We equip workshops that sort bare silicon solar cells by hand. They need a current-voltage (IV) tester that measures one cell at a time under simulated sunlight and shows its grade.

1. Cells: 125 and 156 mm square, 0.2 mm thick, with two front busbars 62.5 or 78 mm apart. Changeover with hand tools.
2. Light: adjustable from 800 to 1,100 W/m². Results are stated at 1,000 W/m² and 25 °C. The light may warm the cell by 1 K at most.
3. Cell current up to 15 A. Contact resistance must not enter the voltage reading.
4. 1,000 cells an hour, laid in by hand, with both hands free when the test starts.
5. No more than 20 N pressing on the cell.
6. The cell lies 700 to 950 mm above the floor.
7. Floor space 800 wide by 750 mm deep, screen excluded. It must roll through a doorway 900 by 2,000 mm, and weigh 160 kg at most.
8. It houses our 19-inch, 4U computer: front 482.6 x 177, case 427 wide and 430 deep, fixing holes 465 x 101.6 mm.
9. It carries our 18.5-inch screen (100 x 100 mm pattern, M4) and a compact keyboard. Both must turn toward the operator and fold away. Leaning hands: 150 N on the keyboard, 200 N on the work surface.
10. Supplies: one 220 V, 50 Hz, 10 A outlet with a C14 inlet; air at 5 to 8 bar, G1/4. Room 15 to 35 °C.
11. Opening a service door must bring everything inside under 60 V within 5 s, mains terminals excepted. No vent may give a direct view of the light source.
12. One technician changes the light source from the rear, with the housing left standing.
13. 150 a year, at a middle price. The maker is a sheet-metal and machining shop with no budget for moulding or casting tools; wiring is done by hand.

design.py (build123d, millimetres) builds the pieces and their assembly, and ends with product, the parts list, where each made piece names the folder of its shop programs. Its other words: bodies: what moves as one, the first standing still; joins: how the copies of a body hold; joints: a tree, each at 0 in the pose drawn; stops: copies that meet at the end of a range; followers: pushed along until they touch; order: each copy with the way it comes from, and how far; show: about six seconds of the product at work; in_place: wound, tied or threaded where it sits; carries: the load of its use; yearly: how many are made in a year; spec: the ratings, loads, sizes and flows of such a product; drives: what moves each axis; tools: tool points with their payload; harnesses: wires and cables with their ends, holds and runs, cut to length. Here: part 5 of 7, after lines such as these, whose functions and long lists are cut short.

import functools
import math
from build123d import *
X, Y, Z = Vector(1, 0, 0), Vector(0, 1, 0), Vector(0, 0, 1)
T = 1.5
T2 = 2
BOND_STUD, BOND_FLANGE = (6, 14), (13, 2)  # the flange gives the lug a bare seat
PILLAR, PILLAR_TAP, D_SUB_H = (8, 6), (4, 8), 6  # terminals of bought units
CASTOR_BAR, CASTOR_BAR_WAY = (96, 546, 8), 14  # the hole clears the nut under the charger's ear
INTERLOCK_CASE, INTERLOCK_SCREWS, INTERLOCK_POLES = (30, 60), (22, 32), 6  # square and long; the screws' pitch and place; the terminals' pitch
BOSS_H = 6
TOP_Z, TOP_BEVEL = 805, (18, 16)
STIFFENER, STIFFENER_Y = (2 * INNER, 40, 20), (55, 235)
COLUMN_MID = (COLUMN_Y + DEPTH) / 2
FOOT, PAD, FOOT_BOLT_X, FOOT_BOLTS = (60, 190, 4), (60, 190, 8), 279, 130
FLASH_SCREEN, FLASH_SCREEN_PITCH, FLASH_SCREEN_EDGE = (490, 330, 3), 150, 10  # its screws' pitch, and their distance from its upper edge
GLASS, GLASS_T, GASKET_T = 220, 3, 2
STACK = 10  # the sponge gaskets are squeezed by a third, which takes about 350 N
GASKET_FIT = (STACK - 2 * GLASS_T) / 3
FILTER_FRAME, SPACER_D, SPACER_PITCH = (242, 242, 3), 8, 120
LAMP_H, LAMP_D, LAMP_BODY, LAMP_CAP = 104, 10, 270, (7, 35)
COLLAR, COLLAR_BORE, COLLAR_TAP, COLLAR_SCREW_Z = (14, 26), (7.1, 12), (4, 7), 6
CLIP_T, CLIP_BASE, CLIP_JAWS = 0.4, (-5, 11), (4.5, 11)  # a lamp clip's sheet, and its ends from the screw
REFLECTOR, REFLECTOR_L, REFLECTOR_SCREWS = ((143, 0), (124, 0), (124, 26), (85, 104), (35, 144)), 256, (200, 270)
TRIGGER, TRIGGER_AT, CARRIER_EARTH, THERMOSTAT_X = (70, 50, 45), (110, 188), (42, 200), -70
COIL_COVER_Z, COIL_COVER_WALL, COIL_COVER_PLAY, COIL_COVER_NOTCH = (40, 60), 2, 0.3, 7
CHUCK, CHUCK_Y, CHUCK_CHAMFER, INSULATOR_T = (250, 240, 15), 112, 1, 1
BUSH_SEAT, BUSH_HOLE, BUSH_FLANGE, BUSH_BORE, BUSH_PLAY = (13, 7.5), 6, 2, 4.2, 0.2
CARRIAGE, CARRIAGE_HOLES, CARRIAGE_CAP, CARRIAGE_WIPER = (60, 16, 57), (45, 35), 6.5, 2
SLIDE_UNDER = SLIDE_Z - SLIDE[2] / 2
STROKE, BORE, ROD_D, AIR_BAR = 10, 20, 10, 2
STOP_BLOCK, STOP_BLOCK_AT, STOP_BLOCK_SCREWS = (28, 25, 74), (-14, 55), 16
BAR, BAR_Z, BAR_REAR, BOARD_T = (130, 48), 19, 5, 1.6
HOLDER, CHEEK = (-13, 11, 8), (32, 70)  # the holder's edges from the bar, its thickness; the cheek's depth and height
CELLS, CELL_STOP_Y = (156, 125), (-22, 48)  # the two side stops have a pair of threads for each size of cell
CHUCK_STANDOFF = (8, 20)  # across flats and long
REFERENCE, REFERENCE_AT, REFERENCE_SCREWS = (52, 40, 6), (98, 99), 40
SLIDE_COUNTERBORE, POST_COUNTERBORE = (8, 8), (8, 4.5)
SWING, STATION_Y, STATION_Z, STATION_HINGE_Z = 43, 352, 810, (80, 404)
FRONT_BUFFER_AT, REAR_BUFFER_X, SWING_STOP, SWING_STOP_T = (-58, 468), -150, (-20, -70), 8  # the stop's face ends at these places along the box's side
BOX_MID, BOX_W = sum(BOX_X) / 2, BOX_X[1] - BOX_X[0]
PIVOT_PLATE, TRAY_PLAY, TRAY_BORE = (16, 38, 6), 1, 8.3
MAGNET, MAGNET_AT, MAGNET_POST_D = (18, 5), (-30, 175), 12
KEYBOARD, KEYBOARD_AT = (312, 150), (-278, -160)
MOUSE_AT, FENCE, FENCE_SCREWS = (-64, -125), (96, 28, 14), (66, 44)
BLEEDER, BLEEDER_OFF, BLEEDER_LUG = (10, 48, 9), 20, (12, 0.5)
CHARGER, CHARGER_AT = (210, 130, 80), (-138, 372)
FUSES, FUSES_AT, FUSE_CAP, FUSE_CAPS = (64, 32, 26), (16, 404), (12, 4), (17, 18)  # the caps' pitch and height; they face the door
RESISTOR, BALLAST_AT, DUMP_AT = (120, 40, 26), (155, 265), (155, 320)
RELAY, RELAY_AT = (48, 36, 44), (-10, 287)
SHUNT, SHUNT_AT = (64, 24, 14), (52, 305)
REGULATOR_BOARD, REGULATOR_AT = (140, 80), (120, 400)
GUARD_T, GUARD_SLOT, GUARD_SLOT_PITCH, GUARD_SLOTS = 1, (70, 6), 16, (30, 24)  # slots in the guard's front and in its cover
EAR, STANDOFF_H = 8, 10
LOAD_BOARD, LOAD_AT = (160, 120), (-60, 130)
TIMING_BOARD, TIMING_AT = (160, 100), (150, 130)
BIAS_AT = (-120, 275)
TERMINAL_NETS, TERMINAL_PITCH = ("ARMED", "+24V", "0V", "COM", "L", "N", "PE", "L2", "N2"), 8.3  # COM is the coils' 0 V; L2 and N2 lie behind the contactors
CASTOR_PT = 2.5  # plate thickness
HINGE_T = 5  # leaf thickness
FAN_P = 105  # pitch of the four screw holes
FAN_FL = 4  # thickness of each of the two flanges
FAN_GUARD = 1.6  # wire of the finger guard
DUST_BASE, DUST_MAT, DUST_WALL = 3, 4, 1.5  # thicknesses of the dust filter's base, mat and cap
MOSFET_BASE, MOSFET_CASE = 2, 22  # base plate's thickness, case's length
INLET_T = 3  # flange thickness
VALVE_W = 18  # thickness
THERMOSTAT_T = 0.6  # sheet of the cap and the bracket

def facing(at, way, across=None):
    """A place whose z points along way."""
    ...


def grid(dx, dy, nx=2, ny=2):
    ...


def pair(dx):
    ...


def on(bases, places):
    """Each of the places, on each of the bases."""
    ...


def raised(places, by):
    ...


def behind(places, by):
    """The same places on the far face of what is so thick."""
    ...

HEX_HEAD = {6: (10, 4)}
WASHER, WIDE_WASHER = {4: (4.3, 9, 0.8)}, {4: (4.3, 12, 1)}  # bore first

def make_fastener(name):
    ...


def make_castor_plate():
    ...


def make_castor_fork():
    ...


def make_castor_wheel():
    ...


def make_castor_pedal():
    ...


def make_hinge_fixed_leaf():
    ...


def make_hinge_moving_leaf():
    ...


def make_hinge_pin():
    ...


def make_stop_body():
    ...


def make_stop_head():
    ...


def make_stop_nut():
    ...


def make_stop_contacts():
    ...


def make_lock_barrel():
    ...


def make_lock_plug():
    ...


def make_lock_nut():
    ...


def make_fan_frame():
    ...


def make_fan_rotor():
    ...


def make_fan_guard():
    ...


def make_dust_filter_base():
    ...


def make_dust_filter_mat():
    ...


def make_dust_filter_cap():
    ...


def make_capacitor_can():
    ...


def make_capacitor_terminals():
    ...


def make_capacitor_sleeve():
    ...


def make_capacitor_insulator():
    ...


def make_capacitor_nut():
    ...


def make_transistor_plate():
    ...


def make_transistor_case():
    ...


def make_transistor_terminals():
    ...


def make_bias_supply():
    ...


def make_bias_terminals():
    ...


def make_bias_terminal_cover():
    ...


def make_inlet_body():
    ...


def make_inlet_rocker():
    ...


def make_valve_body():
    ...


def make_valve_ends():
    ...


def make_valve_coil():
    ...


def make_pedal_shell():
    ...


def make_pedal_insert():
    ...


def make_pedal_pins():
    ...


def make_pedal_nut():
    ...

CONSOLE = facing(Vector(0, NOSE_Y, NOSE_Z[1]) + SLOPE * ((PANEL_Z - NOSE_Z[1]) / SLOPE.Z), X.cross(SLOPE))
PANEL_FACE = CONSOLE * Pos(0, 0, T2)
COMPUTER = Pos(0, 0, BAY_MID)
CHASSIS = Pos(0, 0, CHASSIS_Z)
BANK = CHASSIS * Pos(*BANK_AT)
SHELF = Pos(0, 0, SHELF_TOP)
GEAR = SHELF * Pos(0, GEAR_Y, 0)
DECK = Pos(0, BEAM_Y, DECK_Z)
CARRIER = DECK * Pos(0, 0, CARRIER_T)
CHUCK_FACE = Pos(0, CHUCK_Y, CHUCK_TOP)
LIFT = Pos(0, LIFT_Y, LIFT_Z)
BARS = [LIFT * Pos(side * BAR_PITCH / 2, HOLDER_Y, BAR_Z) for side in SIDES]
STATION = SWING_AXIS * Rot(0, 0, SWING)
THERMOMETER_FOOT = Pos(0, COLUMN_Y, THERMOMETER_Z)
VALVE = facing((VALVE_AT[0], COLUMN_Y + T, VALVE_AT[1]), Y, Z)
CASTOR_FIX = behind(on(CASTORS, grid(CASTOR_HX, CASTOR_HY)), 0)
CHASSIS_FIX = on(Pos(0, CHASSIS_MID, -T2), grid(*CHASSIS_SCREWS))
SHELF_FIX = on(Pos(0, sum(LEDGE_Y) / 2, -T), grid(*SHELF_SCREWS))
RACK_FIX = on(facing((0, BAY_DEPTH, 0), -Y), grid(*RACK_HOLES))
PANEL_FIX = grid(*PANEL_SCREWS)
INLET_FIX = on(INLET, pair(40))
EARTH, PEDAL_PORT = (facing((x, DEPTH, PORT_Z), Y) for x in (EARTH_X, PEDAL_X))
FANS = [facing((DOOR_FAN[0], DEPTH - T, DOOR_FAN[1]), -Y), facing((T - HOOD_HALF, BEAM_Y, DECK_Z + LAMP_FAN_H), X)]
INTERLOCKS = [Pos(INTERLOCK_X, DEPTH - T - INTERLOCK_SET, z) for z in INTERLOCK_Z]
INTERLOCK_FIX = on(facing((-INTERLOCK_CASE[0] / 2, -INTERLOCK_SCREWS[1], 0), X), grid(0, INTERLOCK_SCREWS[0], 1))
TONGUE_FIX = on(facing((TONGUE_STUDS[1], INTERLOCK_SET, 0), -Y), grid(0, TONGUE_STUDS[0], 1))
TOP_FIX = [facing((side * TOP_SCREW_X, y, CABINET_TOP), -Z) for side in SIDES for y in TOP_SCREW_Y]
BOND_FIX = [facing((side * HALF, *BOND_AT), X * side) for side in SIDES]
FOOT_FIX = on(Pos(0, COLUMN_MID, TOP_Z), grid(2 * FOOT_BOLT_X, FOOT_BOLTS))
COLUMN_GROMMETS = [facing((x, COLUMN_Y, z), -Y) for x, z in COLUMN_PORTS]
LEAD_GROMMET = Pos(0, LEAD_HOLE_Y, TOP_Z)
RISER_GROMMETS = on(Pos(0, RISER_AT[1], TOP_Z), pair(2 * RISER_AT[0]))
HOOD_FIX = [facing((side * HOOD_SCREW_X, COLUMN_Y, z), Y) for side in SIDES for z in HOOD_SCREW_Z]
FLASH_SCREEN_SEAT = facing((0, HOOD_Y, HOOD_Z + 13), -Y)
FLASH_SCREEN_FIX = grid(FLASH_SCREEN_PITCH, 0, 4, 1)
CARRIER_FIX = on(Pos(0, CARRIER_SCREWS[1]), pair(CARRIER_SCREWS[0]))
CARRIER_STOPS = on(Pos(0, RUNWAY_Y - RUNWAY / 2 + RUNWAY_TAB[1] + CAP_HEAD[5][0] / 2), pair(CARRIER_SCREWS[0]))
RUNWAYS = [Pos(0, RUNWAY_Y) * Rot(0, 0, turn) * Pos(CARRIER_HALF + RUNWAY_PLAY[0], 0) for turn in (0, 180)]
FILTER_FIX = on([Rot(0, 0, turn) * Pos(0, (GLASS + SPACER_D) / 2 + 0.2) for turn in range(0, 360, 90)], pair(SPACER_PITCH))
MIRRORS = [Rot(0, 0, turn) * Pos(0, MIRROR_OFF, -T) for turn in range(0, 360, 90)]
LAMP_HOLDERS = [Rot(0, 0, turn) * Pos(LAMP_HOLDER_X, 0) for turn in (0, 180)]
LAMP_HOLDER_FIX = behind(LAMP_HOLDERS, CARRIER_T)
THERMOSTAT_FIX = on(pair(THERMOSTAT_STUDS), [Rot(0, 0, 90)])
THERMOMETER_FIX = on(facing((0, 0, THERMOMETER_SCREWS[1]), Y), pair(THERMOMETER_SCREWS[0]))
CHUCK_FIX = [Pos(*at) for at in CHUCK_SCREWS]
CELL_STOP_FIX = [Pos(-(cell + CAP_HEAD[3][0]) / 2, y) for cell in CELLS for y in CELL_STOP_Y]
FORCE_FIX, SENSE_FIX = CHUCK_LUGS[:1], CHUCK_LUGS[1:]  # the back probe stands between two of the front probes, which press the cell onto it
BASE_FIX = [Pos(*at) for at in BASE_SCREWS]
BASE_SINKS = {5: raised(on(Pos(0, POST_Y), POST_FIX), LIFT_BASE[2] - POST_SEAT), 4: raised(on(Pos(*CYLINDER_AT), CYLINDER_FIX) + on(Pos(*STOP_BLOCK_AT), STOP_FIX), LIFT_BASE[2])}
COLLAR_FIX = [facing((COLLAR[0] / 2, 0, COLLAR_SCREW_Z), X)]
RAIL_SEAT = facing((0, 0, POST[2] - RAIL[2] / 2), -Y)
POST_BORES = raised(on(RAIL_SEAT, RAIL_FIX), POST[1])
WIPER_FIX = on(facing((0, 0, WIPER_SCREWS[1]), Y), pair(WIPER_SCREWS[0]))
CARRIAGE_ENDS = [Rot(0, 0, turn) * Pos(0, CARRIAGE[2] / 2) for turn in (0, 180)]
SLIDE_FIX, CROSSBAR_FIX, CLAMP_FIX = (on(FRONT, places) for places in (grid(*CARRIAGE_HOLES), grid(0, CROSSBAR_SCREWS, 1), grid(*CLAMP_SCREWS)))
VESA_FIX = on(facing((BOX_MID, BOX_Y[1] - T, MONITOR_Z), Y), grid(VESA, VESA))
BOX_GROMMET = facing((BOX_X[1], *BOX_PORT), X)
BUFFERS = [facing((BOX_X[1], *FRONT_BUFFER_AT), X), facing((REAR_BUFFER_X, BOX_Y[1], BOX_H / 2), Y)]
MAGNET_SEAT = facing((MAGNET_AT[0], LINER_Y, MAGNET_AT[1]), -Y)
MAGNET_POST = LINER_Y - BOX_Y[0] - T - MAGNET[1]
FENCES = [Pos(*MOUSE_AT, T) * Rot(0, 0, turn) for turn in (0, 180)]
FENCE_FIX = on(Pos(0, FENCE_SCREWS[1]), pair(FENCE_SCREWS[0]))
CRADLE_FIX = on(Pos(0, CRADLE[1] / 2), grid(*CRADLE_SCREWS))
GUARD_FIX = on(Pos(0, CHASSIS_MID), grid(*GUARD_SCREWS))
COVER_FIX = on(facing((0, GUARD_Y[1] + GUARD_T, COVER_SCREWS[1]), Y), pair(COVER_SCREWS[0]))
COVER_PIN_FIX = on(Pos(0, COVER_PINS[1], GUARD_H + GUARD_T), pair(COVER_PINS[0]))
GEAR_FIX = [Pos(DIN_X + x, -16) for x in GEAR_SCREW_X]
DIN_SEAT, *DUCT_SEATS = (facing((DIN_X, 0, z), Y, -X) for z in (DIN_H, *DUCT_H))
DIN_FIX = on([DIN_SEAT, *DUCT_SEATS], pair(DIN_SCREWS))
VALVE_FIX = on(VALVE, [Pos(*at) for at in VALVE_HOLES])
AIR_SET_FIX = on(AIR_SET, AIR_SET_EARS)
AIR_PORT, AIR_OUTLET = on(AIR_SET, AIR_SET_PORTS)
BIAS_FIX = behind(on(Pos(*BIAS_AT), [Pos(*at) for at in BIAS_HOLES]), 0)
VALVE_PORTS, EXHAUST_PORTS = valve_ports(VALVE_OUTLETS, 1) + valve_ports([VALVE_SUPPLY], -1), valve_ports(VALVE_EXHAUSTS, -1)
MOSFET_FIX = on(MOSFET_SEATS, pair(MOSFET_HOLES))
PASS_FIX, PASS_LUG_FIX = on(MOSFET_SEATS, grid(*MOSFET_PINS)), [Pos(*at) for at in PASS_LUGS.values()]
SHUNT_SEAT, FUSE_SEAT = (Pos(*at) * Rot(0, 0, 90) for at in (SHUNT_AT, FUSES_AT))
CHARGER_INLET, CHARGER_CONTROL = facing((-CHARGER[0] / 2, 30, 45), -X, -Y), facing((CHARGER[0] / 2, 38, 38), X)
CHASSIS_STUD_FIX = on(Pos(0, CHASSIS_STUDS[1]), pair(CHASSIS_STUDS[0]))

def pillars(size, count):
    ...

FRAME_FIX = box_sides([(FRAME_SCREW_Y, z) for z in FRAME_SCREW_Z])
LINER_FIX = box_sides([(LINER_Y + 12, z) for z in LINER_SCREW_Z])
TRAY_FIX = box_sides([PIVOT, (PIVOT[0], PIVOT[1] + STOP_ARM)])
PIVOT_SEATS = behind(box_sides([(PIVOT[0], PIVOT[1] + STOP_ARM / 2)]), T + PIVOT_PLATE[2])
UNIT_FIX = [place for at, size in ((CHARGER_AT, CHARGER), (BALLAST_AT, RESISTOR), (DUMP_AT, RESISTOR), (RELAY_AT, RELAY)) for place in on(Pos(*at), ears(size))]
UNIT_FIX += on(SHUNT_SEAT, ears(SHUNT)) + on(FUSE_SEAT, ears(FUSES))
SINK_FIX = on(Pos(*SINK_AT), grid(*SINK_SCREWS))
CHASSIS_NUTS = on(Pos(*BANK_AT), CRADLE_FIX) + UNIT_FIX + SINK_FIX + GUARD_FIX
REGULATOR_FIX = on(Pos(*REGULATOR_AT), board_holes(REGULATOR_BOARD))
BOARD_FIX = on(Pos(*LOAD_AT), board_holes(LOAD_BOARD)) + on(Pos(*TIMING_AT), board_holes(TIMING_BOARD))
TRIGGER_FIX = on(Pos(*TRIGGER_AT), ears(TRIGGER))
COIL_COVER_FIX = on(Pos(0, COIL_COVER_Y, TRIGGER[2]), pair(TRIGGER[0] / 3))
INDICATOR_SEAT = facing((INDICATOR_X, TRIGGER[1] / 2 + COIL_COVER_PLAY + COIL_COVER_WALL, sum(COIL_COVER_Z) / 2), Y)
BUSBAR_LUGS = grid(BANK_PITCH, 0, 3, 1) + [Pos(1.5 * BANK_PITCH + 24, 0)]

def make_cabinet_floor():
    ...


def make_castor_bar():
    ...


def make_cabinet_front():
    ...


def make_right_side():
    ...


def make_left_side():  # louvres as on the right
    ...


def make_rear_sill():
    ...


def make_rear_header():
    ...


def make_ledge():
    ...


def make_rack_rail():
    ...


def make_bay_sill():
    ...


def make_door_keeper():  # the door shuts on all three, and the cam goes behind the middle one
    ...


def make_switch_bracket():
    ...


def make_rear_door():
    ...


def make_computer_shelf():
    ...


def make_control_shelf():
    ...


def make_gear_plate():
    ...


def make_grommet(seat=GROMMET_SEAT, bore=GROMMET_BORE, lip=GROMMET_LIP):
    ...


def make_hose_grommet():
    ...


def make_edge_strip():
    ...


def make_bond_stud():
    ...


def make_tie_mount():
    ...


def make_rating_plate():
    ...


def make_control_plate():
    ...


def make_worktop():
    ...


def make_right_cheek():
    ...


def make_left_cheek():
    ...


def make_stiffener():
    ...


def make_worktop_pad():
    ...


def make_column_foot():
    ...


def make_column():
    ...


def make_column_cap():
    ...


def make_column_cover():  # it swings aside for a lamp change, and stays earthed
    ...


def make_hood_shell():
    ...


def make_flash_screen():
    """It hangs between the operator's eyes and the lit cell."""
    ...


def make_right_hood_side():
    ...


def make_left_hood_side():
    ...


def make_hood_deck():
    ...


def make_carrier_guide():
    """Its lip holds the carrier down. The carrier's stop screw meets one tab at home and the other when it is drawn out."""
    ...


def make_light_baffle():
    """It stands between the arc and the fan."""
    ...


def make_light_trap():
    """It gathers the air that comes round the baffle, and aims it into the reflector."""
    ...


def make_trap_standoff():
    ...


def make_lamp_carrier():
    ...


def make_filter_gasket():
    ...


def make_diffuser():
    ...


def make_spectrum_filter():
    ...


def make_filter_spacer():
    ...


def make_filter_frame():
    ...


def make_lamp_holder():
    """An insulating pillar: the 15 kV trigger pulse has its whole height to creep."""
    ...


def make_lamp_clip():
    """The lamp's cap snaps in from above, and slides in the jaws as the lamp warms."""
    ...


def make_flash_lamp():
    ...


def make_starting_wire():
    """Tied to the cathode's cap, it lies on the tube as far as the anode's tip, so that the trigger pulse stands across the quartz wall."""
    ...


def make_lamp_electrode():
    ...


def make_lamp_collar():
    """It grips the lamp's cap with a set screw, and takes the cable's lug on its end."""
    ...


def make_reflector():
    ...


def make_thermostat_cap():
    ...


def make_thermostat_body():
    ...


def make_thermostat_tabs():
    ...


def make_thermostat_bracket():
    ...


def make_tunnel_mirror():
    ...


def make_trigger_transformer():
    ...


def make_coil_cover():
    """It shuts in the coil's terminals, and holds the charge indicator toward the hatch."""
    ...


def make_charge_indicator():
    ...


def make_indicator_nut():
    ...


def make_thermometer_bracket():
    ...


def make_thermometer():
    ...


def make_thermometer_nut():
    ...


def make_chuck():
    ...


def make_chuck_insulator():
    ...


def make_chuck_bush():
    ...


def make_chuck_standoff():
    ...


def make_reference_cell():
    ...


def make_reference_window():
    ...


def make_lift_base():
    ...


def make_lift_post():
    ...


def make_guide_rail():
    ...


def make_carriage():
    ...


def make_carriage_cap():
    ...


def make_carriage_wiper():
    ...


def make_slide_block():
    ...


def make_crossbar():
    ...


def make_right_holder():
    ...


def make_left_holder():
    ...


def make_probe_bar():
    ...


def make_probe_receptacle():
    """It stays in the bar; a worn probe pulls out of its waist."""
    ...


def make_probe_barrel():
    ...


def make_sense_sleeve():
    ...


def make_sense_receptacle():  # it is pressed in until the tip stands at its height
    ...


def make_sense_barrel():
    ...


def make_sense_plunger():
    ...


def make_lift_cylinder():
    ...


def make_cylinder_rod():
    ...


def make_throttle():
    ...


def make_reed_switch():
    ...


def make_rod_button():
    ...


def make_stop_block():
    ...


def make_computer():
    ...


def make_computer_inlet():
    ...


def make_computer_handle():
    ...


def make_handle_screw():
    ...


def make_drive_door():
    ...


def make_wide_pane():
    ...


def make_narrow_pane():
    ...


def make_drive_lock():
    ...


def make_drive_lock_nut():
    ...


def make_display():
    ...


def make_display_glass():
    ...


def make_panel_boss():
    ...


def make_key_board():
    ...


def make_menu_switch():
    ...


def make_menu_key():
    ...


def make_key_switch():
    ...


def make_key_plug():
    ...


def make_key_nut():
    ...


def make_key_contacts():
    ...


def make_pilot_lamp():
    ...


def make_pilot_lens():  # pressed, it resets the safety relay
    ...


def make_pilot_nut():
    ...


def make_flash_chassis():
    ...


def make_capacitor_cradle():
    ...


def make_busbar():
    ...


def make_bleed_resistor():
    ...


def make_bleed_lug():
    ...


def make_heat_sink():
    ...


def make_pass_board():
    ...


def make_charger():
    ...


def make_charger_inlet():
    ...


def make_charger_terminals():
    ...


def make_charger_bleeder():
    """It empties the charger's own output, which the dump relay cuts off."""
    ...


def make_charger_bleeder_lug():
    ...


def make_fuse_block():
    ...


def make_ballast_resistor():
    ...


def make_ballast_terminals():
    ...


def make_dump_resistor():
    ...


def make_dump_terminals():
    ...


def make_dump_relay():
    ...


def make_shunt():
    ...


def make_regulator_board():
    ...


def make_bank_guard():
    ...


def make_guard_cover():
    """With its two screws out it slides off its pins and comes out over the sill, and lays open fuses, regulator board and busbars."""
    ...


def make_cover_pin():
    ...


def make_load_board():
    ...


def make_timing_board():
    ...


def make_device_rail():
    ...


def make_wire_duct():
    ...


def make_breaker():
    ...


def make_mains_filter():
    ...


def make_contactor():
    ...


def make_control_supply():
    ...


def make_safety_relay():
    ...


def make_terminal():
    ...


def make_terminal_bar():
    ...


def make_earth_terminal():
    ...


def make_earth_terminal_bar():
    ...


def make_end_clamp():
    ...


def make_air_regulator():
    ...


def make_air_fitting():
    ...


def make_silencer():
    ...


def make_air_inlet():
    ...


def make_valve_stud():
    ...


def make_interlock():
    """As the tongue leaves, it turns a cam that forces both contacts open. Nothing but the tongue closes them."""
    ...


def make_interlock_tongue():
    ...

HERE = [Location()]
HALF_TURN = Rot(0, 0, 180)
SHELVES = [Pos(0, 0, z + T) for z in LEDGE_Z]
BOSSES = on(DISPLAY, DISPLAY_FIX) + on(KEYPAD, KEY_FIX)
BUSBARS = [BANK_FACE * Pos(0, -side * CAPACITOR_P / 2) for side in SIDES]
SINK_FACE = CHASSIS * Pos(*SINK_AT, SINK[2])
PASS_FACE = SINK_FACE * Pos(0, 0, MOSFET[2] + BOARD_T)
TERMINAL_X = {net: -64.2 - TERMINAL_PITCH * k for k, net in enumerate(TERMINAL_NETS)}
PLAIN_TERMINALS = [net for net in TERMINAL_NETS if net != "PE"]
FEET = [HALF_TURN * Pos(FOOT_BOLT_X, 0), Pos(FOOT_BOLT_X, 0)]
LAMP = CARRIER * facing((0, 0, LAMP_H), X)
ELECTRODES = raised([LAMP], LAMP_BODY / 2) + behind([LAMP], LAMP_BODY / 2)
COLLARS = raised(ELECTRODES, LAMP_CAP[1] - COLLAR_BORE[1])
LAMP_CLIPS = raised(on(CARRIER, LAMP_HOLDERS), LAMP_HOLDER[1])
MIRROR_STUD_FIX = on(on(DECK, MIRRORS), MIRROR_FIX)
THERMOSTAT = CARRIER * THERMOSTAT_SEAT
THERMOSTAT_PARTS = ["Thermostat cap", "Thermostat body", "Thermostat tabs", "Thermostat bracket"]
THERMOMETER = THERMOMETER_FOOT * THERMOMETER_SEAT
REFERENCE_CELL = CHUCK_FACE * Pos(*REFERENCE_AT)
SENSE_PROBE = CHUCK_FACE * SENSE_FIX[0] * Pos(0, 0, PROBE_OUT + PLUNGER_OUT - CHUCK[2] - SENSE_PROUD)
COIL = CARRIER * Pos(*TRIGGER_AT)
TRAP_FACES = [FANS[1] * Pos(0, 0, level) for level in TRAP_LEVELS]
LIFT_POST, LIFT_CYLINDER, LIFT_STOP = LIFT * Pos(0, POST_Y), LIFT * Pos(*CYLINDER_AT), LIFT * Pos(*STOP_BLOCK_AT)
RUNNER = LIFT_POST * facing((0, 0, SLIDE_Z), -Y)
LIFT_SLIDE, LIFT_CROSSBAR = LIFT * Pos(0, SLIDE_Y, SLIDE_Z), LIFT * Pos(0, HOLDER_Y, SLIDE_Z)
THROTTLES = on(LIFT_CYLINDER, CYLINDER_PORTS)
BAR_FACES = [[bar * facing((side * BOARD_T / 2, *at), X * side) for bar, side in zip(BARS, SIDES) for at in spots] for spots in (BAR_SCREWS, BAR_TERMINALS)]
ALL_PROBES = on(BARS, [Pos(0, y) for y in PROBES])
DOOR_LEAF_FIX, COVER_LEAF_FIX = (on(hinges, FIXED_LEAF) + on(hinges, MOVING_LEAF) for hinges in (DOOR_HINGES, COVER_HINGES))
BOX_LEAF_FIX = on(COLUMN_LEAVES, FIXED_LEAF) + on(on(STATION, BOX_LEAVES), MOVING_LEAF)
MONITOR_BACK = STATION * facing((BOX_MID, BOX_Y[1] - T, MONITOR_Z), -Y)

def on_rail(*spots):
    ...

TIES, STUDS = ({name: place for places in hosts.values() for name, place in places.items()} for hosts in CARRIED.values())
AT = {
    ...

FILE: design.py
    "Fuse block": [CHASSIS * FUSE_SEAT],
    **dict.fromkeys(["Charger", "Charger terminals"], [CHASSIS * Pos(*CHARGER_AT)]),
    "Charger inlet": [CHASSIS * Pos(*CHARGER_AT) * CHARGER_INLET],
    "Charger bleeder": [CHASSIS * Pos(*CHARGER_AT, CHARGER[2] + PILLAR[1])],
    "Charger bleeder lug": [place * turn for place, turn in zip(on(CHASSIS * Pos(*CHARGER_AT), pillars(CHARGER, 2)), (Location(), HALF_TURN))],
    **dict.fromkeys(["Ballast resistor", "Ballast terminals"], [CHASSIS * Pos(*BALLAST_AT)]),
    **dict.fromkeys(["Dump resistor", "Dump terminals"], [CHASSIS * Pos(*DUMP_AT)]),
    "Dump relay": [CHASSIS * Pos(*RELAY_AT)],
    "Shunt": [CHASSIS * SHUNT_SEAT],
    "Regulator board": [CHASSIS * Pos(*REGULATOR_AT, STANDOFF_H - T2)],
    **dict.fromkeys(["Bank guard", "Guard cover"], [CHASSIS]),
    "Cover pin": on(CHASSIS, COVER_PIN_FIX),

    "Load board": [SHELF * Pos(*LOAD_AT, STANDOFF_H - T)],
    "Timing board": [SHELF * Pos(*TIMING_AT, STANDOFF_H - T)],
    **dict.fromkeys(["Bias supply", "Bias terminals", "Bias terminal cover"], [SHELF * Pos(*BIAS_AT)]),
    "Gear plate": [GEAR],
    "Device rail": [GEAR * DIN_SEAT],
    "Wire duct": on(GEAR, DUCT_SEATS),
    "Breaker": on_rail(116),
    "Mains filter": on_rail(78),
    "Control supply": on_rail(33),
    "Contactor": on_rail(-3.5, -26.1),
    "Safety relay": on_rail(-48.7),
    **dict.fromkeys(["Terminal", "Terminal bar"], on_rail(*[TERMINAL_X[net] for net in PLAIN_TERMINALS])),
    **dict.fromkeys(["Earth terminal", "Earth terminal bar"], on_rail(TERMINAL_X["PE"])),
    "End clamp": on_rail(138, min(TERMINAL_X.values()) - TERMINAL_PITCH),
    **dict.fromkeys(["Valve body", "Valve ends", "Valve coil"], [VALVE]),
    "Air fitting": on(VALVE, VALVE_PORTS) + [AIR_OUTLET],
    "Silencer": on(VALVE, EXHAUST_PORTS),
    "Valve stud": VALVE_FIX,

    **dict.fromkeys(["Worktop", "Right cheek", "Left cheek", "Column", "Column cap", "Column cover", "Hood shell", "Right hood side", "Left hood side"], HERE),
    "Stiffener": [Pos(0, y, TOP_Z - T) for y in STIFFENER_Y],
    "Worktop pad": on(Pos(0, COLUMN_MID, TOP_Z - T), FEET),

    "Column foot": on(Pos(0, COLUMN_MID, TOP_Z + FOOT[2]), FEET),
    "Grommet": [LEAD_GROMMET, *COLUMN_GROMMETS, STATION * BOX_GROMMET, *RISER_GROMMETS],
    "Edge strip": [Pos(0, COLUMN_MID, TOP_Z)],
    "Tie mount": list(TIES.values()),
    "Bond stud": list(STUDS.values()),
    "Flash screen": [FLASH_SCREEN_SEAT],
    "Hood deck": [DECK],
    "Carrier guide": on(DECK, RUNWAYS),
    "Lamp carrier": [CARRIER],
    "Filter gasket": [CARRIER * Pos(0, 0, k * (GASKET_FIT + GLASS_T) + (GASKET_FIT - GASKET_T) / 2) for k in range(3)],
    "Spectrum filter": raised([CARRIER], GASKET_FIT),
    "Diffuser": raised([CARRIER], 2 * GASKET_FIT + GLASS_T),
    "Filter spacer": on(CARRIER, FILTER_FIX),
    "Filter frame": raised([CARRIER], STACK + FILTER_FRAME[2]),
    "Lamp holder": on(CARRIER, LAMP_HOLDERS),
    "Lamp clip": LAMP_CLIPS,
    **dict.fromkeys(["Flash lamp", "Starting wire"], [LAMP]),
    "Lamp electrode": ELECTRODES,
    "Lamp collar": COLLARS,
    "Reflector": [CARRIER],
    **dict.fromkeys(THERMOSTAT_PARTS, [THERMOSTAT]),
    **dict.fromkeys(["Trigger transformer", "Coil cover"], [COIL]),
    "Charge indicator": [COIL * INDICATOR_SEAT],
    "Indicator nut": behind([COIL * INDICATOR_SEAT], COIL_COVER_WALL),
    "Tunnel mirror": on(DECK, MIRRORS),
    "Thermometer bracket": [THERMOMETER_FOOT],
    "Thermometer": [THERMOMETER],
    "Thermometer nut": raised([THERMOMETER], T2) + behind([THERMOMETER], 0),

    "Chuck": [CHUCK_FACE],
    "Chuck insulator": raised([CHUCK_FACE], -CHUCK[2]),
    "Chuck bush": raised(on(CHUCK_FACE, CHUCK_FIX), -BUSH_SEAT[1]),
    "Chuck standoff": on(CHUCK_FACE, FORCE_FIX),
    "Sense sleeve": on(CHUCK_FACE, SENSE_FIX),
    **dict.fromkeys(["Sense receptacle", "Sense barrel", "Sense plunger"], [SENSE_PROBE]),
    **dict.fromkeys(["Reference cell", "Reference window"], [REFERENCE_CELL]),
    "Lift base": [LIFT],
    "Lift post": [LIFT_POST],
    "Guide rail": [LIFT_POST * RAIL_SEAT],
    "Carriage": [RUNNER],
    "Carriage cap": on(RUNNER, CARRIAGE_ENDS),
    "Carriage wiper": on(on(RUNNER, CARRIAGE_ENDS), [Pos(0, CARRIAGE_CAP)]),
    "Slide block": [LIFT_SLIDE],
    "Crossbar": [LIFT_CROSSBAR],
    **dict.fromkeys(["Lift cylinder", "Cylinder rod", "Reed switch"], [LIFT_CYLINDER]),
    "Rod button": raised([LIFT_CYLINDER], SLIDE_UNDER),
    "Throttle": THROTTLES,
    "Stop block": [LIFT_STOP],
    "Left holder": BARS[:1],
    "Right holder": BARS[1:],
    "Probe bar": on(BARS, [facing((-BOARD_T / 2, 0, 0), X)]),
    **dict.fromkeys(["Probe receptacle", "Probe barrel", "Probe plunger"], ALL_PROBES),

    **dict.fromkeys(["Monitor box", "Monitor frame", "Box liner", "Keyboard tray"], [STATION]),
    **dict.fromkeys(["Monitor", "Screen"], [MONITOR_BACK]),
    "Box beam": [STATION * Pos(BOX_MID, 0)],
    "Pivot plate": on(STATION, PIVOT_SEATS),
    "Tray pin": behind(on(STATION, TRAY_FIX), T + PIVOT_PLATE[2]),
    "Rear mouse fence": [STATION * FENCES[0]],
    "Mouse fence": [STATION * FENCES[1]],
    "Swing buffer": on(STATION, BUFFERS),
    "Swing stop": [Pos(0, 0, STATION_Z + FRONT_BUFFER_AT[1])],
    "Magnet post": [STATION * MAGNET_SEAT],
    "Tray magnet": raised([STATION * MAGNET_SEAT], MAGNET_POST + MAGNET[1]),
    "Keyboard": [STATION * Pos(*KEYBOARD_AT, T)],
    **dict.fromkeys(["Mouse base", "Mouse shell"], [STATION * Pos(*MOUSE_AT, T)]),
}

FASTENERS = {
    "Castor bolt": ("ISO10642 M8x20", behind(CASTOR_FIX, T2 + CASTOR_BAR[2])),
    "Castor nut": ("ISO4032 M8", raised(CASTOR_FIX, CASTOR_PT)),
    "Inlet screw": ("ISO10642 M3x8", raised(INLET_FIX, INLET_T + 0.2)),
    "Inlet nut": ("CLINCH M3", behind(INLET_FIX, T)),
    "Earth stud": ("STUD M5x16", behind([EARTH], 0)),
    "Earth nut": ("DIN6923 M5", behind([EARTH], T)),
    "Stud nut": ("DIN6923 M6", raised(AT["Bond stud"], BOND_FLANGE[1])),
    "Door hinge screw": ("ISO10642 M4x10", raised(DOOR_LEAF_FIX, HINGE_T + 0.2)),
    "Door hinge nut": ("CLINCH M4", behind(DOOR_LEAF_FIX, T)),
    "Fan screw": ("ISO10642 M4x16", behind(on(FANS, grid(FAN_P, FAN_P)), T + DUST_BASE)),
    "Fan nut": ("ISO10511 M4", raised(on(FANS, grid(FAN_P, FAN_P)), FAN_FL)),
    "Fan guard screw": ("ISO7380 M4x12", raised(on(AT["Fan guard"], grid(FAN_P, FAN_P)), FAN_GUARD)),
    "Fan guard nut": ("ISO10511 M4", behind(on(AT["Fan guard"], grid(FAN_P, FAN_P)), FAN_FL)),
    "Trap nut": ("ISO10511 M4", behind(on(TRAP_FACES[0], grid(FAN_P, FAN_P)), FAN_FL)),
    "Trap screw": ("ISO7380 M4x8", on(TRAP_FACES[2], grid(FAN_P, FAN_P))),
    "Interlock screw": ("ISO4762 M4x35", raised(on(INTERLOCKS, INTERLOCK_FIX), INTERLOCK_CASE[0])),
    "Interlock nut": ("CLINCH M4", behind(on(INTERLOCKS, INTERLOCK_FIX), T2)),
    "Tongue stud": ("STUD M4x10", raised(on(INTERLOCKS, TONGUE_FIX), -T)),
    "Tongue nut": ("ISO10511 M4", raised(on(INTERLOCKS, TONGUE_FIX), T2)),
    "Shelf screw": ("ISO7380 M4x8", raised(on(SHELVES, SHELF_FIX), T)),
    "Shelf nut": ("CLINCH M4", behind(on(SHELVES, SHELF_FIX), T2)),
    "Rack screw": ("ISO7380 M6x10", raised(on(COMPUTER, RACK_FIX), T2)),
    "Rack nut": ("CLINCH M6", behind(on(COMPUTER, RACK_FIX), T2)),
    "Panel screw": ("ISO7380 M4x8", on(PANEL_FACE, PANEL_FIX)),
    "Panel nut": ("CLINCH M4", behind(on(CONSOLE, PANEL_FIX), T)),
    "Display screw": ("ISO7380 M3x6", behind(BOSSES, BOSS_H + BOARD_T)),
    "Chassis screw": ("ISO4762 M5x8", raised(on(CHASSIS, CHASSIS_FIX), T2)),
    "Chassis nut": ("CLINCH M4", behind(on(CHASSIS, CHASSIS_NUTS), T2)),
    "Cradle screw": ("ISO7380 M4x8", raised(on(BANK, CRADLE_FIX), T2)),
    "Unit screw": ("ISO7380 M4x8", raised(on(CHASSIS, UNIT_FIX), T2)),
    "Sink screw": ("ISO4762 M4x10", raised(on(CHASSIS, SINK_FIX), 4)),
    "Guard screw": ("ISO7380 M4x8", raised(on(CHASSIS, GUARD_FIX), GUARD_T)),
    "Cover screw": ("ISO7380 M4x8", raised(on(CHASSIS, COVER_FIX), GUARD_T)),
    "Cover nut": ("CLINCH M4", behind(on(CHASSIS, COVER_FIX + COVER_PIN_FIX), GUARD_T)),
    "Busbar screw": ("ISO4762 M6x12", raised(AT["Bleed lug"], BLEEDER_LUG[1])),
    "Transistor screw": ("ISO7380 M4x10", raised(on(SINK_FACE, MOSFET_FIX), MOSFET_BASE)),
    "Pass board screw": ("ISO7380 M4x6", on(PASS_FACE, PASS_FIX)),
    "Pass lug screw": ("ISO7380 M4x10", on(PASS_FACE, PASS_LUG_FIX)),
    "Pass lug nut": ("ISO10511 M4", behind(on(PASS_FACE, PASS_LUG_FIX), BOARD_T)),
    "Fuse lug screw": ("ISO7380 M4x6", on(AT["Fuse block"], pillars(FUSES, 4))),
    "Busbar lug screw": ("ISO7380 M5x6", on(BUSBARS, BUSBAR_LUGS)),
    "Charger lug screw": ("ISO7380 M4x6", raised(on(AT["Charger"], pillars(CHARGER, 2)), BLEEDER_LUG[1])),
    "Ballast lug screw": ("ISO7380 M4x6", on(AT["Ballast resistor"], pillars(RESISTOR, 2))),
    "Dump lug screw": ("ISO7380 M4x6", on(AT["Dump relay"], pillars(RELAY, 3)) + on(AT["Dump resistor"], pillars(RESISTOR, 2))),
    "Shunt lug screw": ("ISO7380 M4x6", on(AT["Shunt"], pillars(SHUNT, 4))),
    "Chassis stud": ("STUD M4x10", raised(on(CHASSIS, CHASSIS_STUD_FIX), -T2)),
    "Chassis stud nut": ("DIN6923 M4", on(CHASSIS, CHASSIS_STUD_FIX)),
    "Regulator standoff": (f"STANDOFF M3x{STANDOFF_H}", raised(on(CHASSIS, REGULATOR_FIX), -T2)),
    "Regulator screw": ("ISO7380 M3x6", raised(on(CHASSIS, REGULATOR_FIX), STANDOFF_H - T2 + BOARD_T)),
    "Board standoff": (f"STANDOFF M3x{STANDOFF_H}", raised(on(SHELF, BOARD_FIX), -T)),
    "Board screw": ("ISO7380 M3x6", raised(on(SHELF, BOARD_FIX), STANDOFF_H - T + BOARD_T)),
    "Bias screw": ("ISO7380 M4x5", raised(on(SHELF, BIAS_FIX), T)),
    "Gear plate screw": ("ISO7380 M4x8", raised(on(GEAR, GEAR_FIX), T2)),
    "Gear plate nut": ("CLINCH M4", behind(on(GEAR, GEAR_FIX), T)),
    "Duct screw": ("ISO7380 M4x6", raised(on(GEAR, DIN_FIX), 1)),
    "Valve nut": ("ISO10511 M3", raised(VALVE_FIX, VALVE_W)),
    "Air set screw": ("ISO7380 M4x10", raised(AIR_SET_FIX, 4)),
    "Air set nut": ("CLINCH M4", behind(AIR_SET_FIX, T)),
    "Device nut": ("CLINCH M4", behind(on(GEAR, DIN_FIX), T2)),
    "Worktop screw": ("ISO4762 M6x10", raised(TOP_FIX, T)),
    "Worktop nut": ("CLINCH M6", behind(TOP_FIX, T)),
    "Bonding screw": ("ISO7380 M4x12", BOND_FIX),
    "Bonding nut": ("CLINCH M4", behind(BOND_FIX, T)),
    "Column bolt": ("ISO4762 M8x16", raised(FOOT_FIX, FOOT[2])),
    "Cover hinge screw": ("ISO10642 M4x10", raised(COVER_LEAF_FIX, HINGE_T + 0.2)),
    "Cover hinge nut": ("CLINCH M4", behind(COVER_LEAF_FIX, T)),
    "Hood screw": ("ISO4762 M6x10", raised(HOOD_FIX, T)),
    "Hood nut": ("CLINCH M6", behind(HOOD_FIX, T)),
    "Flash screen screw": ("ISO7380 M4x8", raised(on(FLASH_SCREEN_SEAT, FLASH_SCREEN_FIX), FLASH_SCREEN[2])),
    "Flash screen nut": ("CLINCH M4", behind(on(FLASH_SCREEN_SEAT, FLASH_SCREEN_FIX), T)),
    "Carrier screw": ("ISO7380 M5x16", on(CARRIER, CARRIER_FIX)),
    "Carrier nut": ("CLINCH M5", behind(on(DECK, CARRIER_FIX), T)),
    "Carrier stop screw": ("ISO4762 M5x6", on(CARRIER, CARRIER_STOPS)),
    "Filter screw": ("ISO4762 M4x20", on(AT["Filter frame"], FILTER_FIX)),
    "Trigger screw": ("ISO4762 M4x8", raised(on(CARRIER, TRIGGER_FIX), T2)),
    "Coil cover screw": ("ISO4762 M3x20", raised(on(COIL, COIL_COVER_FIX), COIL_COVER_Z[1] - TRIGGER[2])),
    "Lamp holder screw": ("ISO10642 M5x20", on(CARRIER, LAMP_HOLDER_FIX)),
    "Lamp clip screw": ("ISO7380 M4x10", raised(LAMP_CLIPS, CLIP_T)),
    "Collar set screw": ("ISO4026 M3x4", raised(on(COLLARS, COLLAR_FIX), 4 - (COLLAR[0] - LAMP_CAP[0]) / 2)),
    "Collar lug screw": ("ISO7380 M4x5", raised(COLLARS, COLLAR[1])),
    "Trigger lug screw": ("ISO7380 M4x6", on(AT["Trigger transformer"], pillars(TRIGGER, 3))),
    "Carrier lug screw": ("ISO7380 M4x6", [CARRIER * Pos(*CARRIER_EARTH)]),
    "Reflector screw": ("ISO7380 M4x6", raised(on(CARRIER, grid(*REFLECTOR_SCREWS)), 1)),
    "Thermostat stud": ("STUD M3x6", raised(on(THERMOSTAT, THERMOSTAT_FIX), -1)),
    "Thermostat nut": ("ISO4032 M3", raised(on(THERMOSTAT, THERMOSTAT_FIX), THERMOSTAT_T)),
    "Mirror stud": ("STUD M4x10", raised(MIRROR_STUD_FIX, -T)),
    "Mirror nut": ("ISO10511 M4", raised(MIRROR_STUD_FIX, 1)),
    "Thermometer screw": ("ISO7380 M4x6", raised(on(THERMOMETER_FOOT, THERMOMETER_FIX), T)),
    "Thermometer bracket nut": ("CLINCH M4", behind(on(THERMOMETER_FOOT, THERMOMETER_FIX), T2)),
    "Chuck washer": ("ISO7093 M4", raised(AT["Chuck bush"], BUSH_FLANGE)),
    "Chuck screw": ("ISO4762 M4x16", raised(AT["Chuck bush"], BUSH_FLANGE + WIDE_WASHER[4][2])),
    "Cell stop": ("ISO4762 M3x6", on(CHUCK_FACE, CELL_STOP_FIX[:len(CELL_STOP_Y)])),
    "Chuck nut": ("CLINCH M4", behind(on(Pos(0, CHUCK_Y, TOP_Z), CHUCK_FIX), T)),
    "Chuck terminal": ("ISO4762 M5x8", raised(AT["Chuck standoff"], CHUCK_STANDOFF[1])),
    "Reference screw": ("ISO7380 M3x12", raised(on(REFERENCE_CELL, pair(REFERENCE_SCREWS)), REFERENCE[2])),
    "Base screw": ("ISO7380 M5x16", on(LIFT, BASE_FIX)),
    "Post screw": ("ISO10642 M5x20", on(LIFT, BASE_SINKS[5])),
    "Cylinder screw": ("ISO10642 M4x16", on(LIFT, BASE_SINKS[4])),
    "Rail screw": ("ISO4762 M4x16", raised(on(LIFT_POST, POST_BORES), -POST_COUNTERBORE[1])),
    "Wiper screw": ("ISO7380 M3x12", raised(on(AT["Carriage wiper"], WIPER_FIX), CARRIAGE_WIPER)),
    "Slide screw": ("ISO4762 M4x35", raised(on(LIFT_SLIDE, SLIDE_FIX), -SLIDE_COUNTERBORE[1])),
    "Crossbar screw": ("ISO4762 M5x16", on(LIFT_CROSSBAR, CROSSBAR_FIX)),
    "Clamp washer": ("ISO7089 M4", raised(on(LIFT_CROSSBAR, CLAMP_FIX), HOLDER[2])),
    "Clamp screw": ("ISO4762 M4x16", raised(on(LIFT_CROSSBAR, CLAMP_FIX), HOLDER[2] + WASHER[4][2])),
    "Stroke screw": ("ISO4017 M6x16", raised([LIFT_STOP], SLIDE_UNDER - STROKE - HEX_HEAD[6][1])),
    "Stroke nut": ("ISO4035 M6", raised([LIFT_STOP], STOP_BLOCK[2])),
    "Bar screw": ("ISO7380 M3x8", BAR_FACES[0]),
    "Lug screw": ("ISO7380 M3x8", BAR_FACES[1]),
    "Lug nut": ("ISO10511 M3", behind(BAR_FACES[1], BOARD_T)),
    "Box hinge screw": ("ISO10642 M4x10", raised(BOX_LEAF_FIX, HINGE_T + 0.2)),
    "Box hinge nut": ("CLINCH M4", behind(BOX_LEAF_FIX, T)),
    "Monitor screw": ("ISO7380 M4x10", raised(on(STATION, VESA_FIX), T)),
    "Frame screw": ("ISO7380 M3x5", on(STATION, FRAME_FIX + LINER_FIX)),
    "Frame nut": ("CLINCH M3", behind(on(STATION, FRAME_FIX + LINER_FIX), 2 * T)),
    "Fence stud": ("STUD M3x6", raised(on(on(STATION, FENCES), FENCE_FIX), -T)),
    "Fence nut": ("ISO4032 M3", raised(on(on(STATION, FENCES), FENCE_FIX), T)),
    "Magnet screw": ("ISO10642 M4x12", AT["Tray magnet"]),
    "Magnet post screw": ("ISO7380 M4x8", behind(AT["Magnet post"], T)),
}
AT |= {name: places for name, (size, places) in FASTENERS.items()}


def placed(name, piece=None):
    piece = piece or make_fastener(FASTENERS[name][0])
    return [place * piece for place in AT[name]]


if __name__ == "__main__":
    assembly = Compound(children=[
        *placed("Cabinet floor", make_cabinet_floor()),  # Cabinet floor
        *placed("Castor bar", make_castor_bar()),  # Castor bar
        *placed("Cabinet front", make_cabinet_front()),  # Cabinet front
        *placed("Right side", make_right_side()),  # Right side
        *placed("Left side", make_left_side()),  # Left side
        *placed("Rear sill", make_rear_sill()),  # Rear sill
        *placed("Rear header", make_rear_header()),  # Rear header
        *placed("Rear door", make_rear_door()),  # Rear door
        *placed("Ledge", make_ledge()),  # Ledge
        *placed("Rack rail", make_rack_rail()),  # Rack rail
        *placed("Bay sill", make_bay_sill()),  # Bay sill
        *placed("Door keeper", make_door_keeper()),  # Door keeper
        *placed("Rating plate", make_rating_plate()),  # Rating plate
        *placed("Castor plate", make_castor_plate()),  # Castor plate
        *placed("Castor fork", make_castor_fork()),  # Castor fork
        *placed("Castor wheel", make_castor_wheel()),  # Castor wheel
        *placed("Castor pedal", make_castor_pedal()),  # Castor pedal
        *placed("Hinge fixed leaf", make_hinge_fixed_leaf()),  # Hinge fixed leaf
        *placed("Hinge pin", make_hinge_pin()),  # Hinge pin
        *placed("Hinge moving leaf", make_hinge_moving_leaf()),  # Hinge moving leaf
        *placed("Lock barrel", make_lock_barrel()),  # Lock barrel
        *placed("Lock plug", make_lock_plug()),  # Lock plug
        *placed("Lock nut", make_lock_nut()),  # Lock nut
        *placed("Fan frame", make_fan_frame()),  # Fan frame
        *placed("Fan rotor", make_fan_rotor()),  # Fan rotor
        *placed("Fan guard", make_fan_guard()),  # Fan guard
        *placed("Trap standoff", make_trap_standoff()),  # Trap standoff
        *placed("Light baffle", make_light_baffle()),  # Light baffle
        *placed("Light trap", make_light_trap()),  # Light trap
        *placed("Dust filter base", make_dust_filter_base()),  # Dust filter base
        *placed("Dust filter mat", make_dust_filter_mat()),  # Dust filter mat
        *placed("Dust filter cap", make_dust_filter_cap()),  # Dust filter cap
        *placed("Inlet body", make_inlet_body()),  # Inlet body
        *placed("Inlet rocker", make_inlet_rocker()),  # Inlet rocker
        *placed("Pedal shell", make_pedal_shell()),  # Pedal shell
        *placed("Pedal insert", make_pedal_insert()),  # Pedal insert
        *placed("Pedal pins", make_pedal_pins()),  # Pedal pins
        *placed("Pedal nut", make_pedal_nut()),  # Pedal nut
        *placed("Air inlet", make_air_inlet()),  # Air inlet
        *placed("Hose grommet", make_hose_grommet()),  # Hose grommet
        *placed("Switch bracket", make_switch_bracket()),  # Switch bracket
        *placed("Interlock", make_interlock()),  # Interlock
        *placed("Interlock tongue", make_interlock_tongue()),  # Interlock tongue
        *placed("Computer shelf", make_computer_shelf()),  # Computer shelf
        *placed("Control shelf", make_control_shelf()),  # Control shelf
        *placed("Control plate", make_control_plate()),  # Control plate
        *placed("Stop body", make_stop_body()),  # Stop body
        *placed("Stop head", make_stop_head()),  # Stop head
        *placed("Stop nut", make_stop_nut()),  # Stop nut
        *placed("Stop contacts", make_stop_contacts()),  # Stop contacts
        *placed("Key switch", make_key_switch()),  # Key switch
        *placed("Key plug", make_key_plug()),  # Key plug
        *placed("Key nut", make_key_nut()),  # Key nut
        *placed("Key contacts", make_key_contacts()),  # Key contacts
        *placed("Pilot lamp", make_pilot_lamp()),  # Pilot lamp
        *placed("Pilot lens", make_pilot_lens()),  # Pilot lens
        *placed("Pilot nut", make_pilot_nut()),  # Pilot nut
        *placed("Panel boss", make_panel_boss()),  # Panel boss
        *placed("Display", make_display()),  # Display
        *placed("Display glass", make_display_glass()),  # Display glass
        *placed("Key board", make_key_board()),  # Key board
        *placed("Menu switch", make_menu_switch()),  # Menu switch
        *placed("Menu key", make_menu_key()),  # Menu key
        *placed("Computer", make_computer()),  # Computer
        *placed("Computer inlet", make_computer_inlet()),  # Computer inlet
        *placed("Drive door", make_drive_door()),  # Drive door
        *placed("Wide pane", make_wide_pane()),  # Wide pane
        *placed("Narrow pane", make_narrow_pane()),  # Narrow pane
        *placed("Computer handle", make_computer_handle()),  # Computer handle
        *placed("Handle screw", make_handle_screw()),  # Handle screw
        *placed("Drive lock", make_drive_lock()),  # Drive lock
        *placed("Drive lock nut", make_drive_lock_nut()),  # Drive lock nut
        *placed("Flash chassis", make_flash_chassis()),  # Flash chassis
        *placed("Capacitor cradle", make_capacitor_cradle()),  # Capacitor cradle
        *placed("Capacitor can", make_capacitor_can()),  # Capacitor can
        *placed("Capacitor terminals", make_capacitor_terminals()),  # Capacitor terminals
        *placed("Capacitor sleeve", make_capacitor_sleeve()),  # Capacitor sleeve
        *placed("Capacitor insulator", make_capacitor_insulator()),  # Capacitor insulator
        *placed("Capacitor nut", make_capacitor_nut()),  # Capacitor nut
        *placed("Busbar", make_busbar()),  # Busbar
        *placed("Bleed resistor", make_bleed_resistor()),  # Bleed resistor
        *placed("Bleed lug", make_bleed_lug()),  # Bleed lug
        *placed("Heat sink", make_heat_sink()),  # Heat sink
        *placed("Transistor plate", make_transistor_plate()),  # Transistor plate
        *placed("Transistor case", make_transistor_case()),  # Transistor case
        *placed("Transistor terminals", make_transistor_terminals()),  # Transistor terminals
        *placed("Pass board", make_pass_board()),  # Pass board
        *placed("Fuse block", make_fuse_block()),  # Fuse block
        *placed("Charger", make_charger()),  # Charger
        *placed("Charger inlet", make_charger_inlet()),  # Charger inlet
        *placed("Charger terminals", make_charger_terminals()),  # Charger terminals
        *placed("Charger bleeder", make_charger_bleeder()),  # Charger bleeder
        *placed("Charger bleeder lug", make_charger_bleeder_lug()),  # Charger bleeder lug
        *placed("Ballast resistor", make_ballast_resistor()),  # Ballast resistor
        *placed("Ballast terminals", make_ballast_terminals()),  # Ballast terminals
        *placed("Dump resistor", make_dump_resistor()),  # Dump resistor
        *placed("Dump terminals", make_dump_terminals()),  # Dump terminals
        *placed("Dump relay", make_dump_relay()),  # Dump relay
        *placed("Shunt", make_shunt()),  # Shunt
        *placed("Regulator board", make_regulator_board()),  # Regulator board
        *placed("Bank guard", make_bank_guard()),  # Bank guard
        *placed("Guard cover", make_guard_cover()),  # Guard cover
        *placed("Cover pin", make_cover_pin()),  # Cover pin
        *placed("Load board", make_load_board()),  # Load board
        *placed("Timing board", make_timing_board()),  # Timing board
        *placed("Bias supply", make_bias_supply()),  # Bias supply
        *placed("Bias terminals", make_bias_terminals()),  # Bias terminals
        *placed("Bias terminal cover", make_bias_terminal_cover()),  # Bias terminal cover
        *placed("Gear plate", make_gear_plate()),  # Gear plate
        *placed("Device rail", make_device_rail()),  # Device rail
        *placed("Wire duct", make_wire_duct()),  # Wire duct
        *placed("Breaker", make_breaker()),  # Breaker
        *placed("Mains filter", make_mains_filter()),  # Mains filter
        *placed("Control supply", make_control_supply()),  # Control supply
        *placed("Contactor", make_contactor()),  # Contactor
        *placed("Safety relay", make_safety_relay()),  # Safety relay
        *placed("Terminal", make_terminal()),  # Terminal
        *placed("Terminal bar", make_terminal_bar()),  # Terminal bar
        *placed("Earth terminal", make_earth_terminal()),  # Earth terminal
        *placed("Earth terminal bar", make_earth_terminal_bar()),  # Earth terminal bar
        *placed("End clamp", make_end_clamp()),  # End clamp
        *placed("Air regulator", make_air_regulator()),  # Air regulator
        *placed("Valve body", make_valve_body()),  # Valve body
        *placed("Valve ends", make_valve_ends()),  # Valve ends
        *placed("Valve coil", make_valve_coil()),  # Valve coil
        *placed("Air fitting", make_air_fitting()),  # Air fitting
        *placed("Silencer", make_silencer()),  # Silencer
        *placed("Valve stud", make_valve_stud()),  # Valve stud
        *placed("Worktop", make_worktop()),  # Worktop
        *placed("Right cheek", make_right_cheek()),  # Right cheek
        *placed("Left cheek", make_left_cheek()),  # Left cheek
        *placed("Column", make_column()),  # Column
        *placed("Column cap", make_column_cap()),  # Column cap
        *placed("Column cover", make_column_cover()),  # Column cover
        *placed("Hood shell", make_hood_shell()),  # Hood shell
        *placed("Right hood side", make_right_hood_side()),  # Right hood side
        *placed("Left hood side", make_left_hood_side()),  # Left hood side
        *placed("Stiffener", make_stiffener()),  # Stiffener
        *placed("Worktop pad", make_worktop_pad()),  # Worktop pad

        *placed("Column foot", make_column_foot()),  # Column foot
        *placed("Grommet", make_grommet()),  # Grommet
        *placed("Edge strip", make_edge_strip()),  # Edge strip
        *placed("Tie mount", make_tie_mount()),  # Tie mount
        *placed("Bond stud", make_bond_stud()),  # Bond stud
        *placed("Flash screen", make_flash_screen()),  # Flash screen
        *placed("Hood deck", make_hood_deck()),  # Hood deck
        *placed("Carrier guide", make_carrier_guide()),  # Carrier guide
        *placed("Lamp carrier", make_lamp_carrier()),  # Lamp carrier
        *placed("Filter gasket", make_filter_gasket()),  # Filter gasket
        *placed("Spectrum filter", make_spectrum_filter()),  # Spectrum filter
        *placed("Diffuser", make_diffuser()),  # Diffuser
        *placed("Filter spacer", make_filter_spacer()),  # Filter spacer
        *placed("Filter frame", make_filter_frame()),  # Filter frame
        *placed("Lamp holder", make_lamp_holder()),  # Lamp holder
        *placed("Lamp clip", make_lamp_clip()),  # Lamp clip
        *placed("Flash lamp", make_flash_lamp()),  # Flash lamp
        *placed("Starting wire", make_starting_wire()),  # Starting wire
        *placed("Lamp electrode", make_lamp_electrode()),  # Lamp electrode
        *placed("Lamp collar", make_lamp_collar()),  # Lamp collar
        *placed("Reflector", make_reflector()),  # Reflector
        *placed("Thermostat cap", make_thermostat_cap()),  # Thermostat cap
        *placed("Thermostat body", make_thermostat_body()),  # Thermostat body
        *placed("Thermostat tabs", make_thermostat_tabs()),  # Thermostat tabs
        *placed("Thermostat bracket", make_thermostat_bracket()),  # Thermostat bracket
        *placed("Trigger transformer", make_trigger_transformer()),  # Trigger transformer
        *placed("Coil cover", make_coil_cover()),  # Coil cover
        *placed("Charge indicator", make_charge_indicator()),  # Charge indicator
        *placed("Indicator nut", make_indicator_nut()),  # Indicator nut
        *placed("Tunnel mirror", make_tunnel_mirror()),  # Tunnel mirror
        *placed("Thermometer bracket", make_thermometer_bracket()),  # Thermometer bracket
        *placed("Thermometer", make_thermometer()),  # Thermometer
        *placed("Thermometer nut", make_thermometer_nut()),  # Thermometer nut
        *placed("Chuck", make_chuck()),  # Chuck
        *placed("Chuck insulator", make_chuck_insulator()),  # Chuck insulator
        *placed("Chuck bush", make_chuck_bush()),  # Chuck bush
        *placed("Chuck standoff", make_chuck_standoff()),  # Chuck standoff
        *placed("Sense sleeve", make_sense_sleeve()),  # Sense sleeve
        *placed("Sense receptacle", make_sense_receptacle()),  # Sense receptacle
        *placed("Sense barrel", make_sense_barrel()),  # Sense barrel
        *placed("Sense plunger", make_sense_plunger()),  # Sense plunger
        *placed("Reference cell", make_reference_cell()),  # Reference cell
        *placed("Reference window", make_reference_window()),  # Reference window
        *placed("Lift base", make_lift_base()),  # Lift base
        *placed("Lift post", make_lift_post()),  # Lift post
        *placed("Guide rail", make_guide_rail()),  # Guide rail
        *placed("Carriage", make_carriage()),  # Carriage
        *placed("Carriage cap", make_carriage_cap()),  # Carriage cap
        *placed("Carriage wiper", make_carriage_wiper()),  # Carriage wiper
        *placed("Slide block", make_slide_block()),  # Slide block
        *placed("Crossbar", make_crossbar()),  # Crossbar
        *placed("Lift cylinder", make_lift_cylinder()),  # Lift cylinder
        *placed("Cylinder rod", make_cylinder_rod()),  # Cylinder rod
        *placed("Reed switch", make_reed_switch()),  # Reed switch
        *placed("Rod button", make_rod_button()),  # Rod button
        *placed("Throttle", make_throttle()),  # Throttle
        *placed("Stop block", make_stop_block()),  # Stop block
        *placed("Left holder", make_left_holder()),  # Left holder
        *placed("Right holder", make_right_holder()),  # Right holder
        *placed("Probe bar", make_probe_bar()),  # Probe bar
        *placed("Probe receptacle", make_probe_receptacle()),  # Probe receptacle
        *placed("Probe barrel", make_probe_barrel()),  # Probe barrel
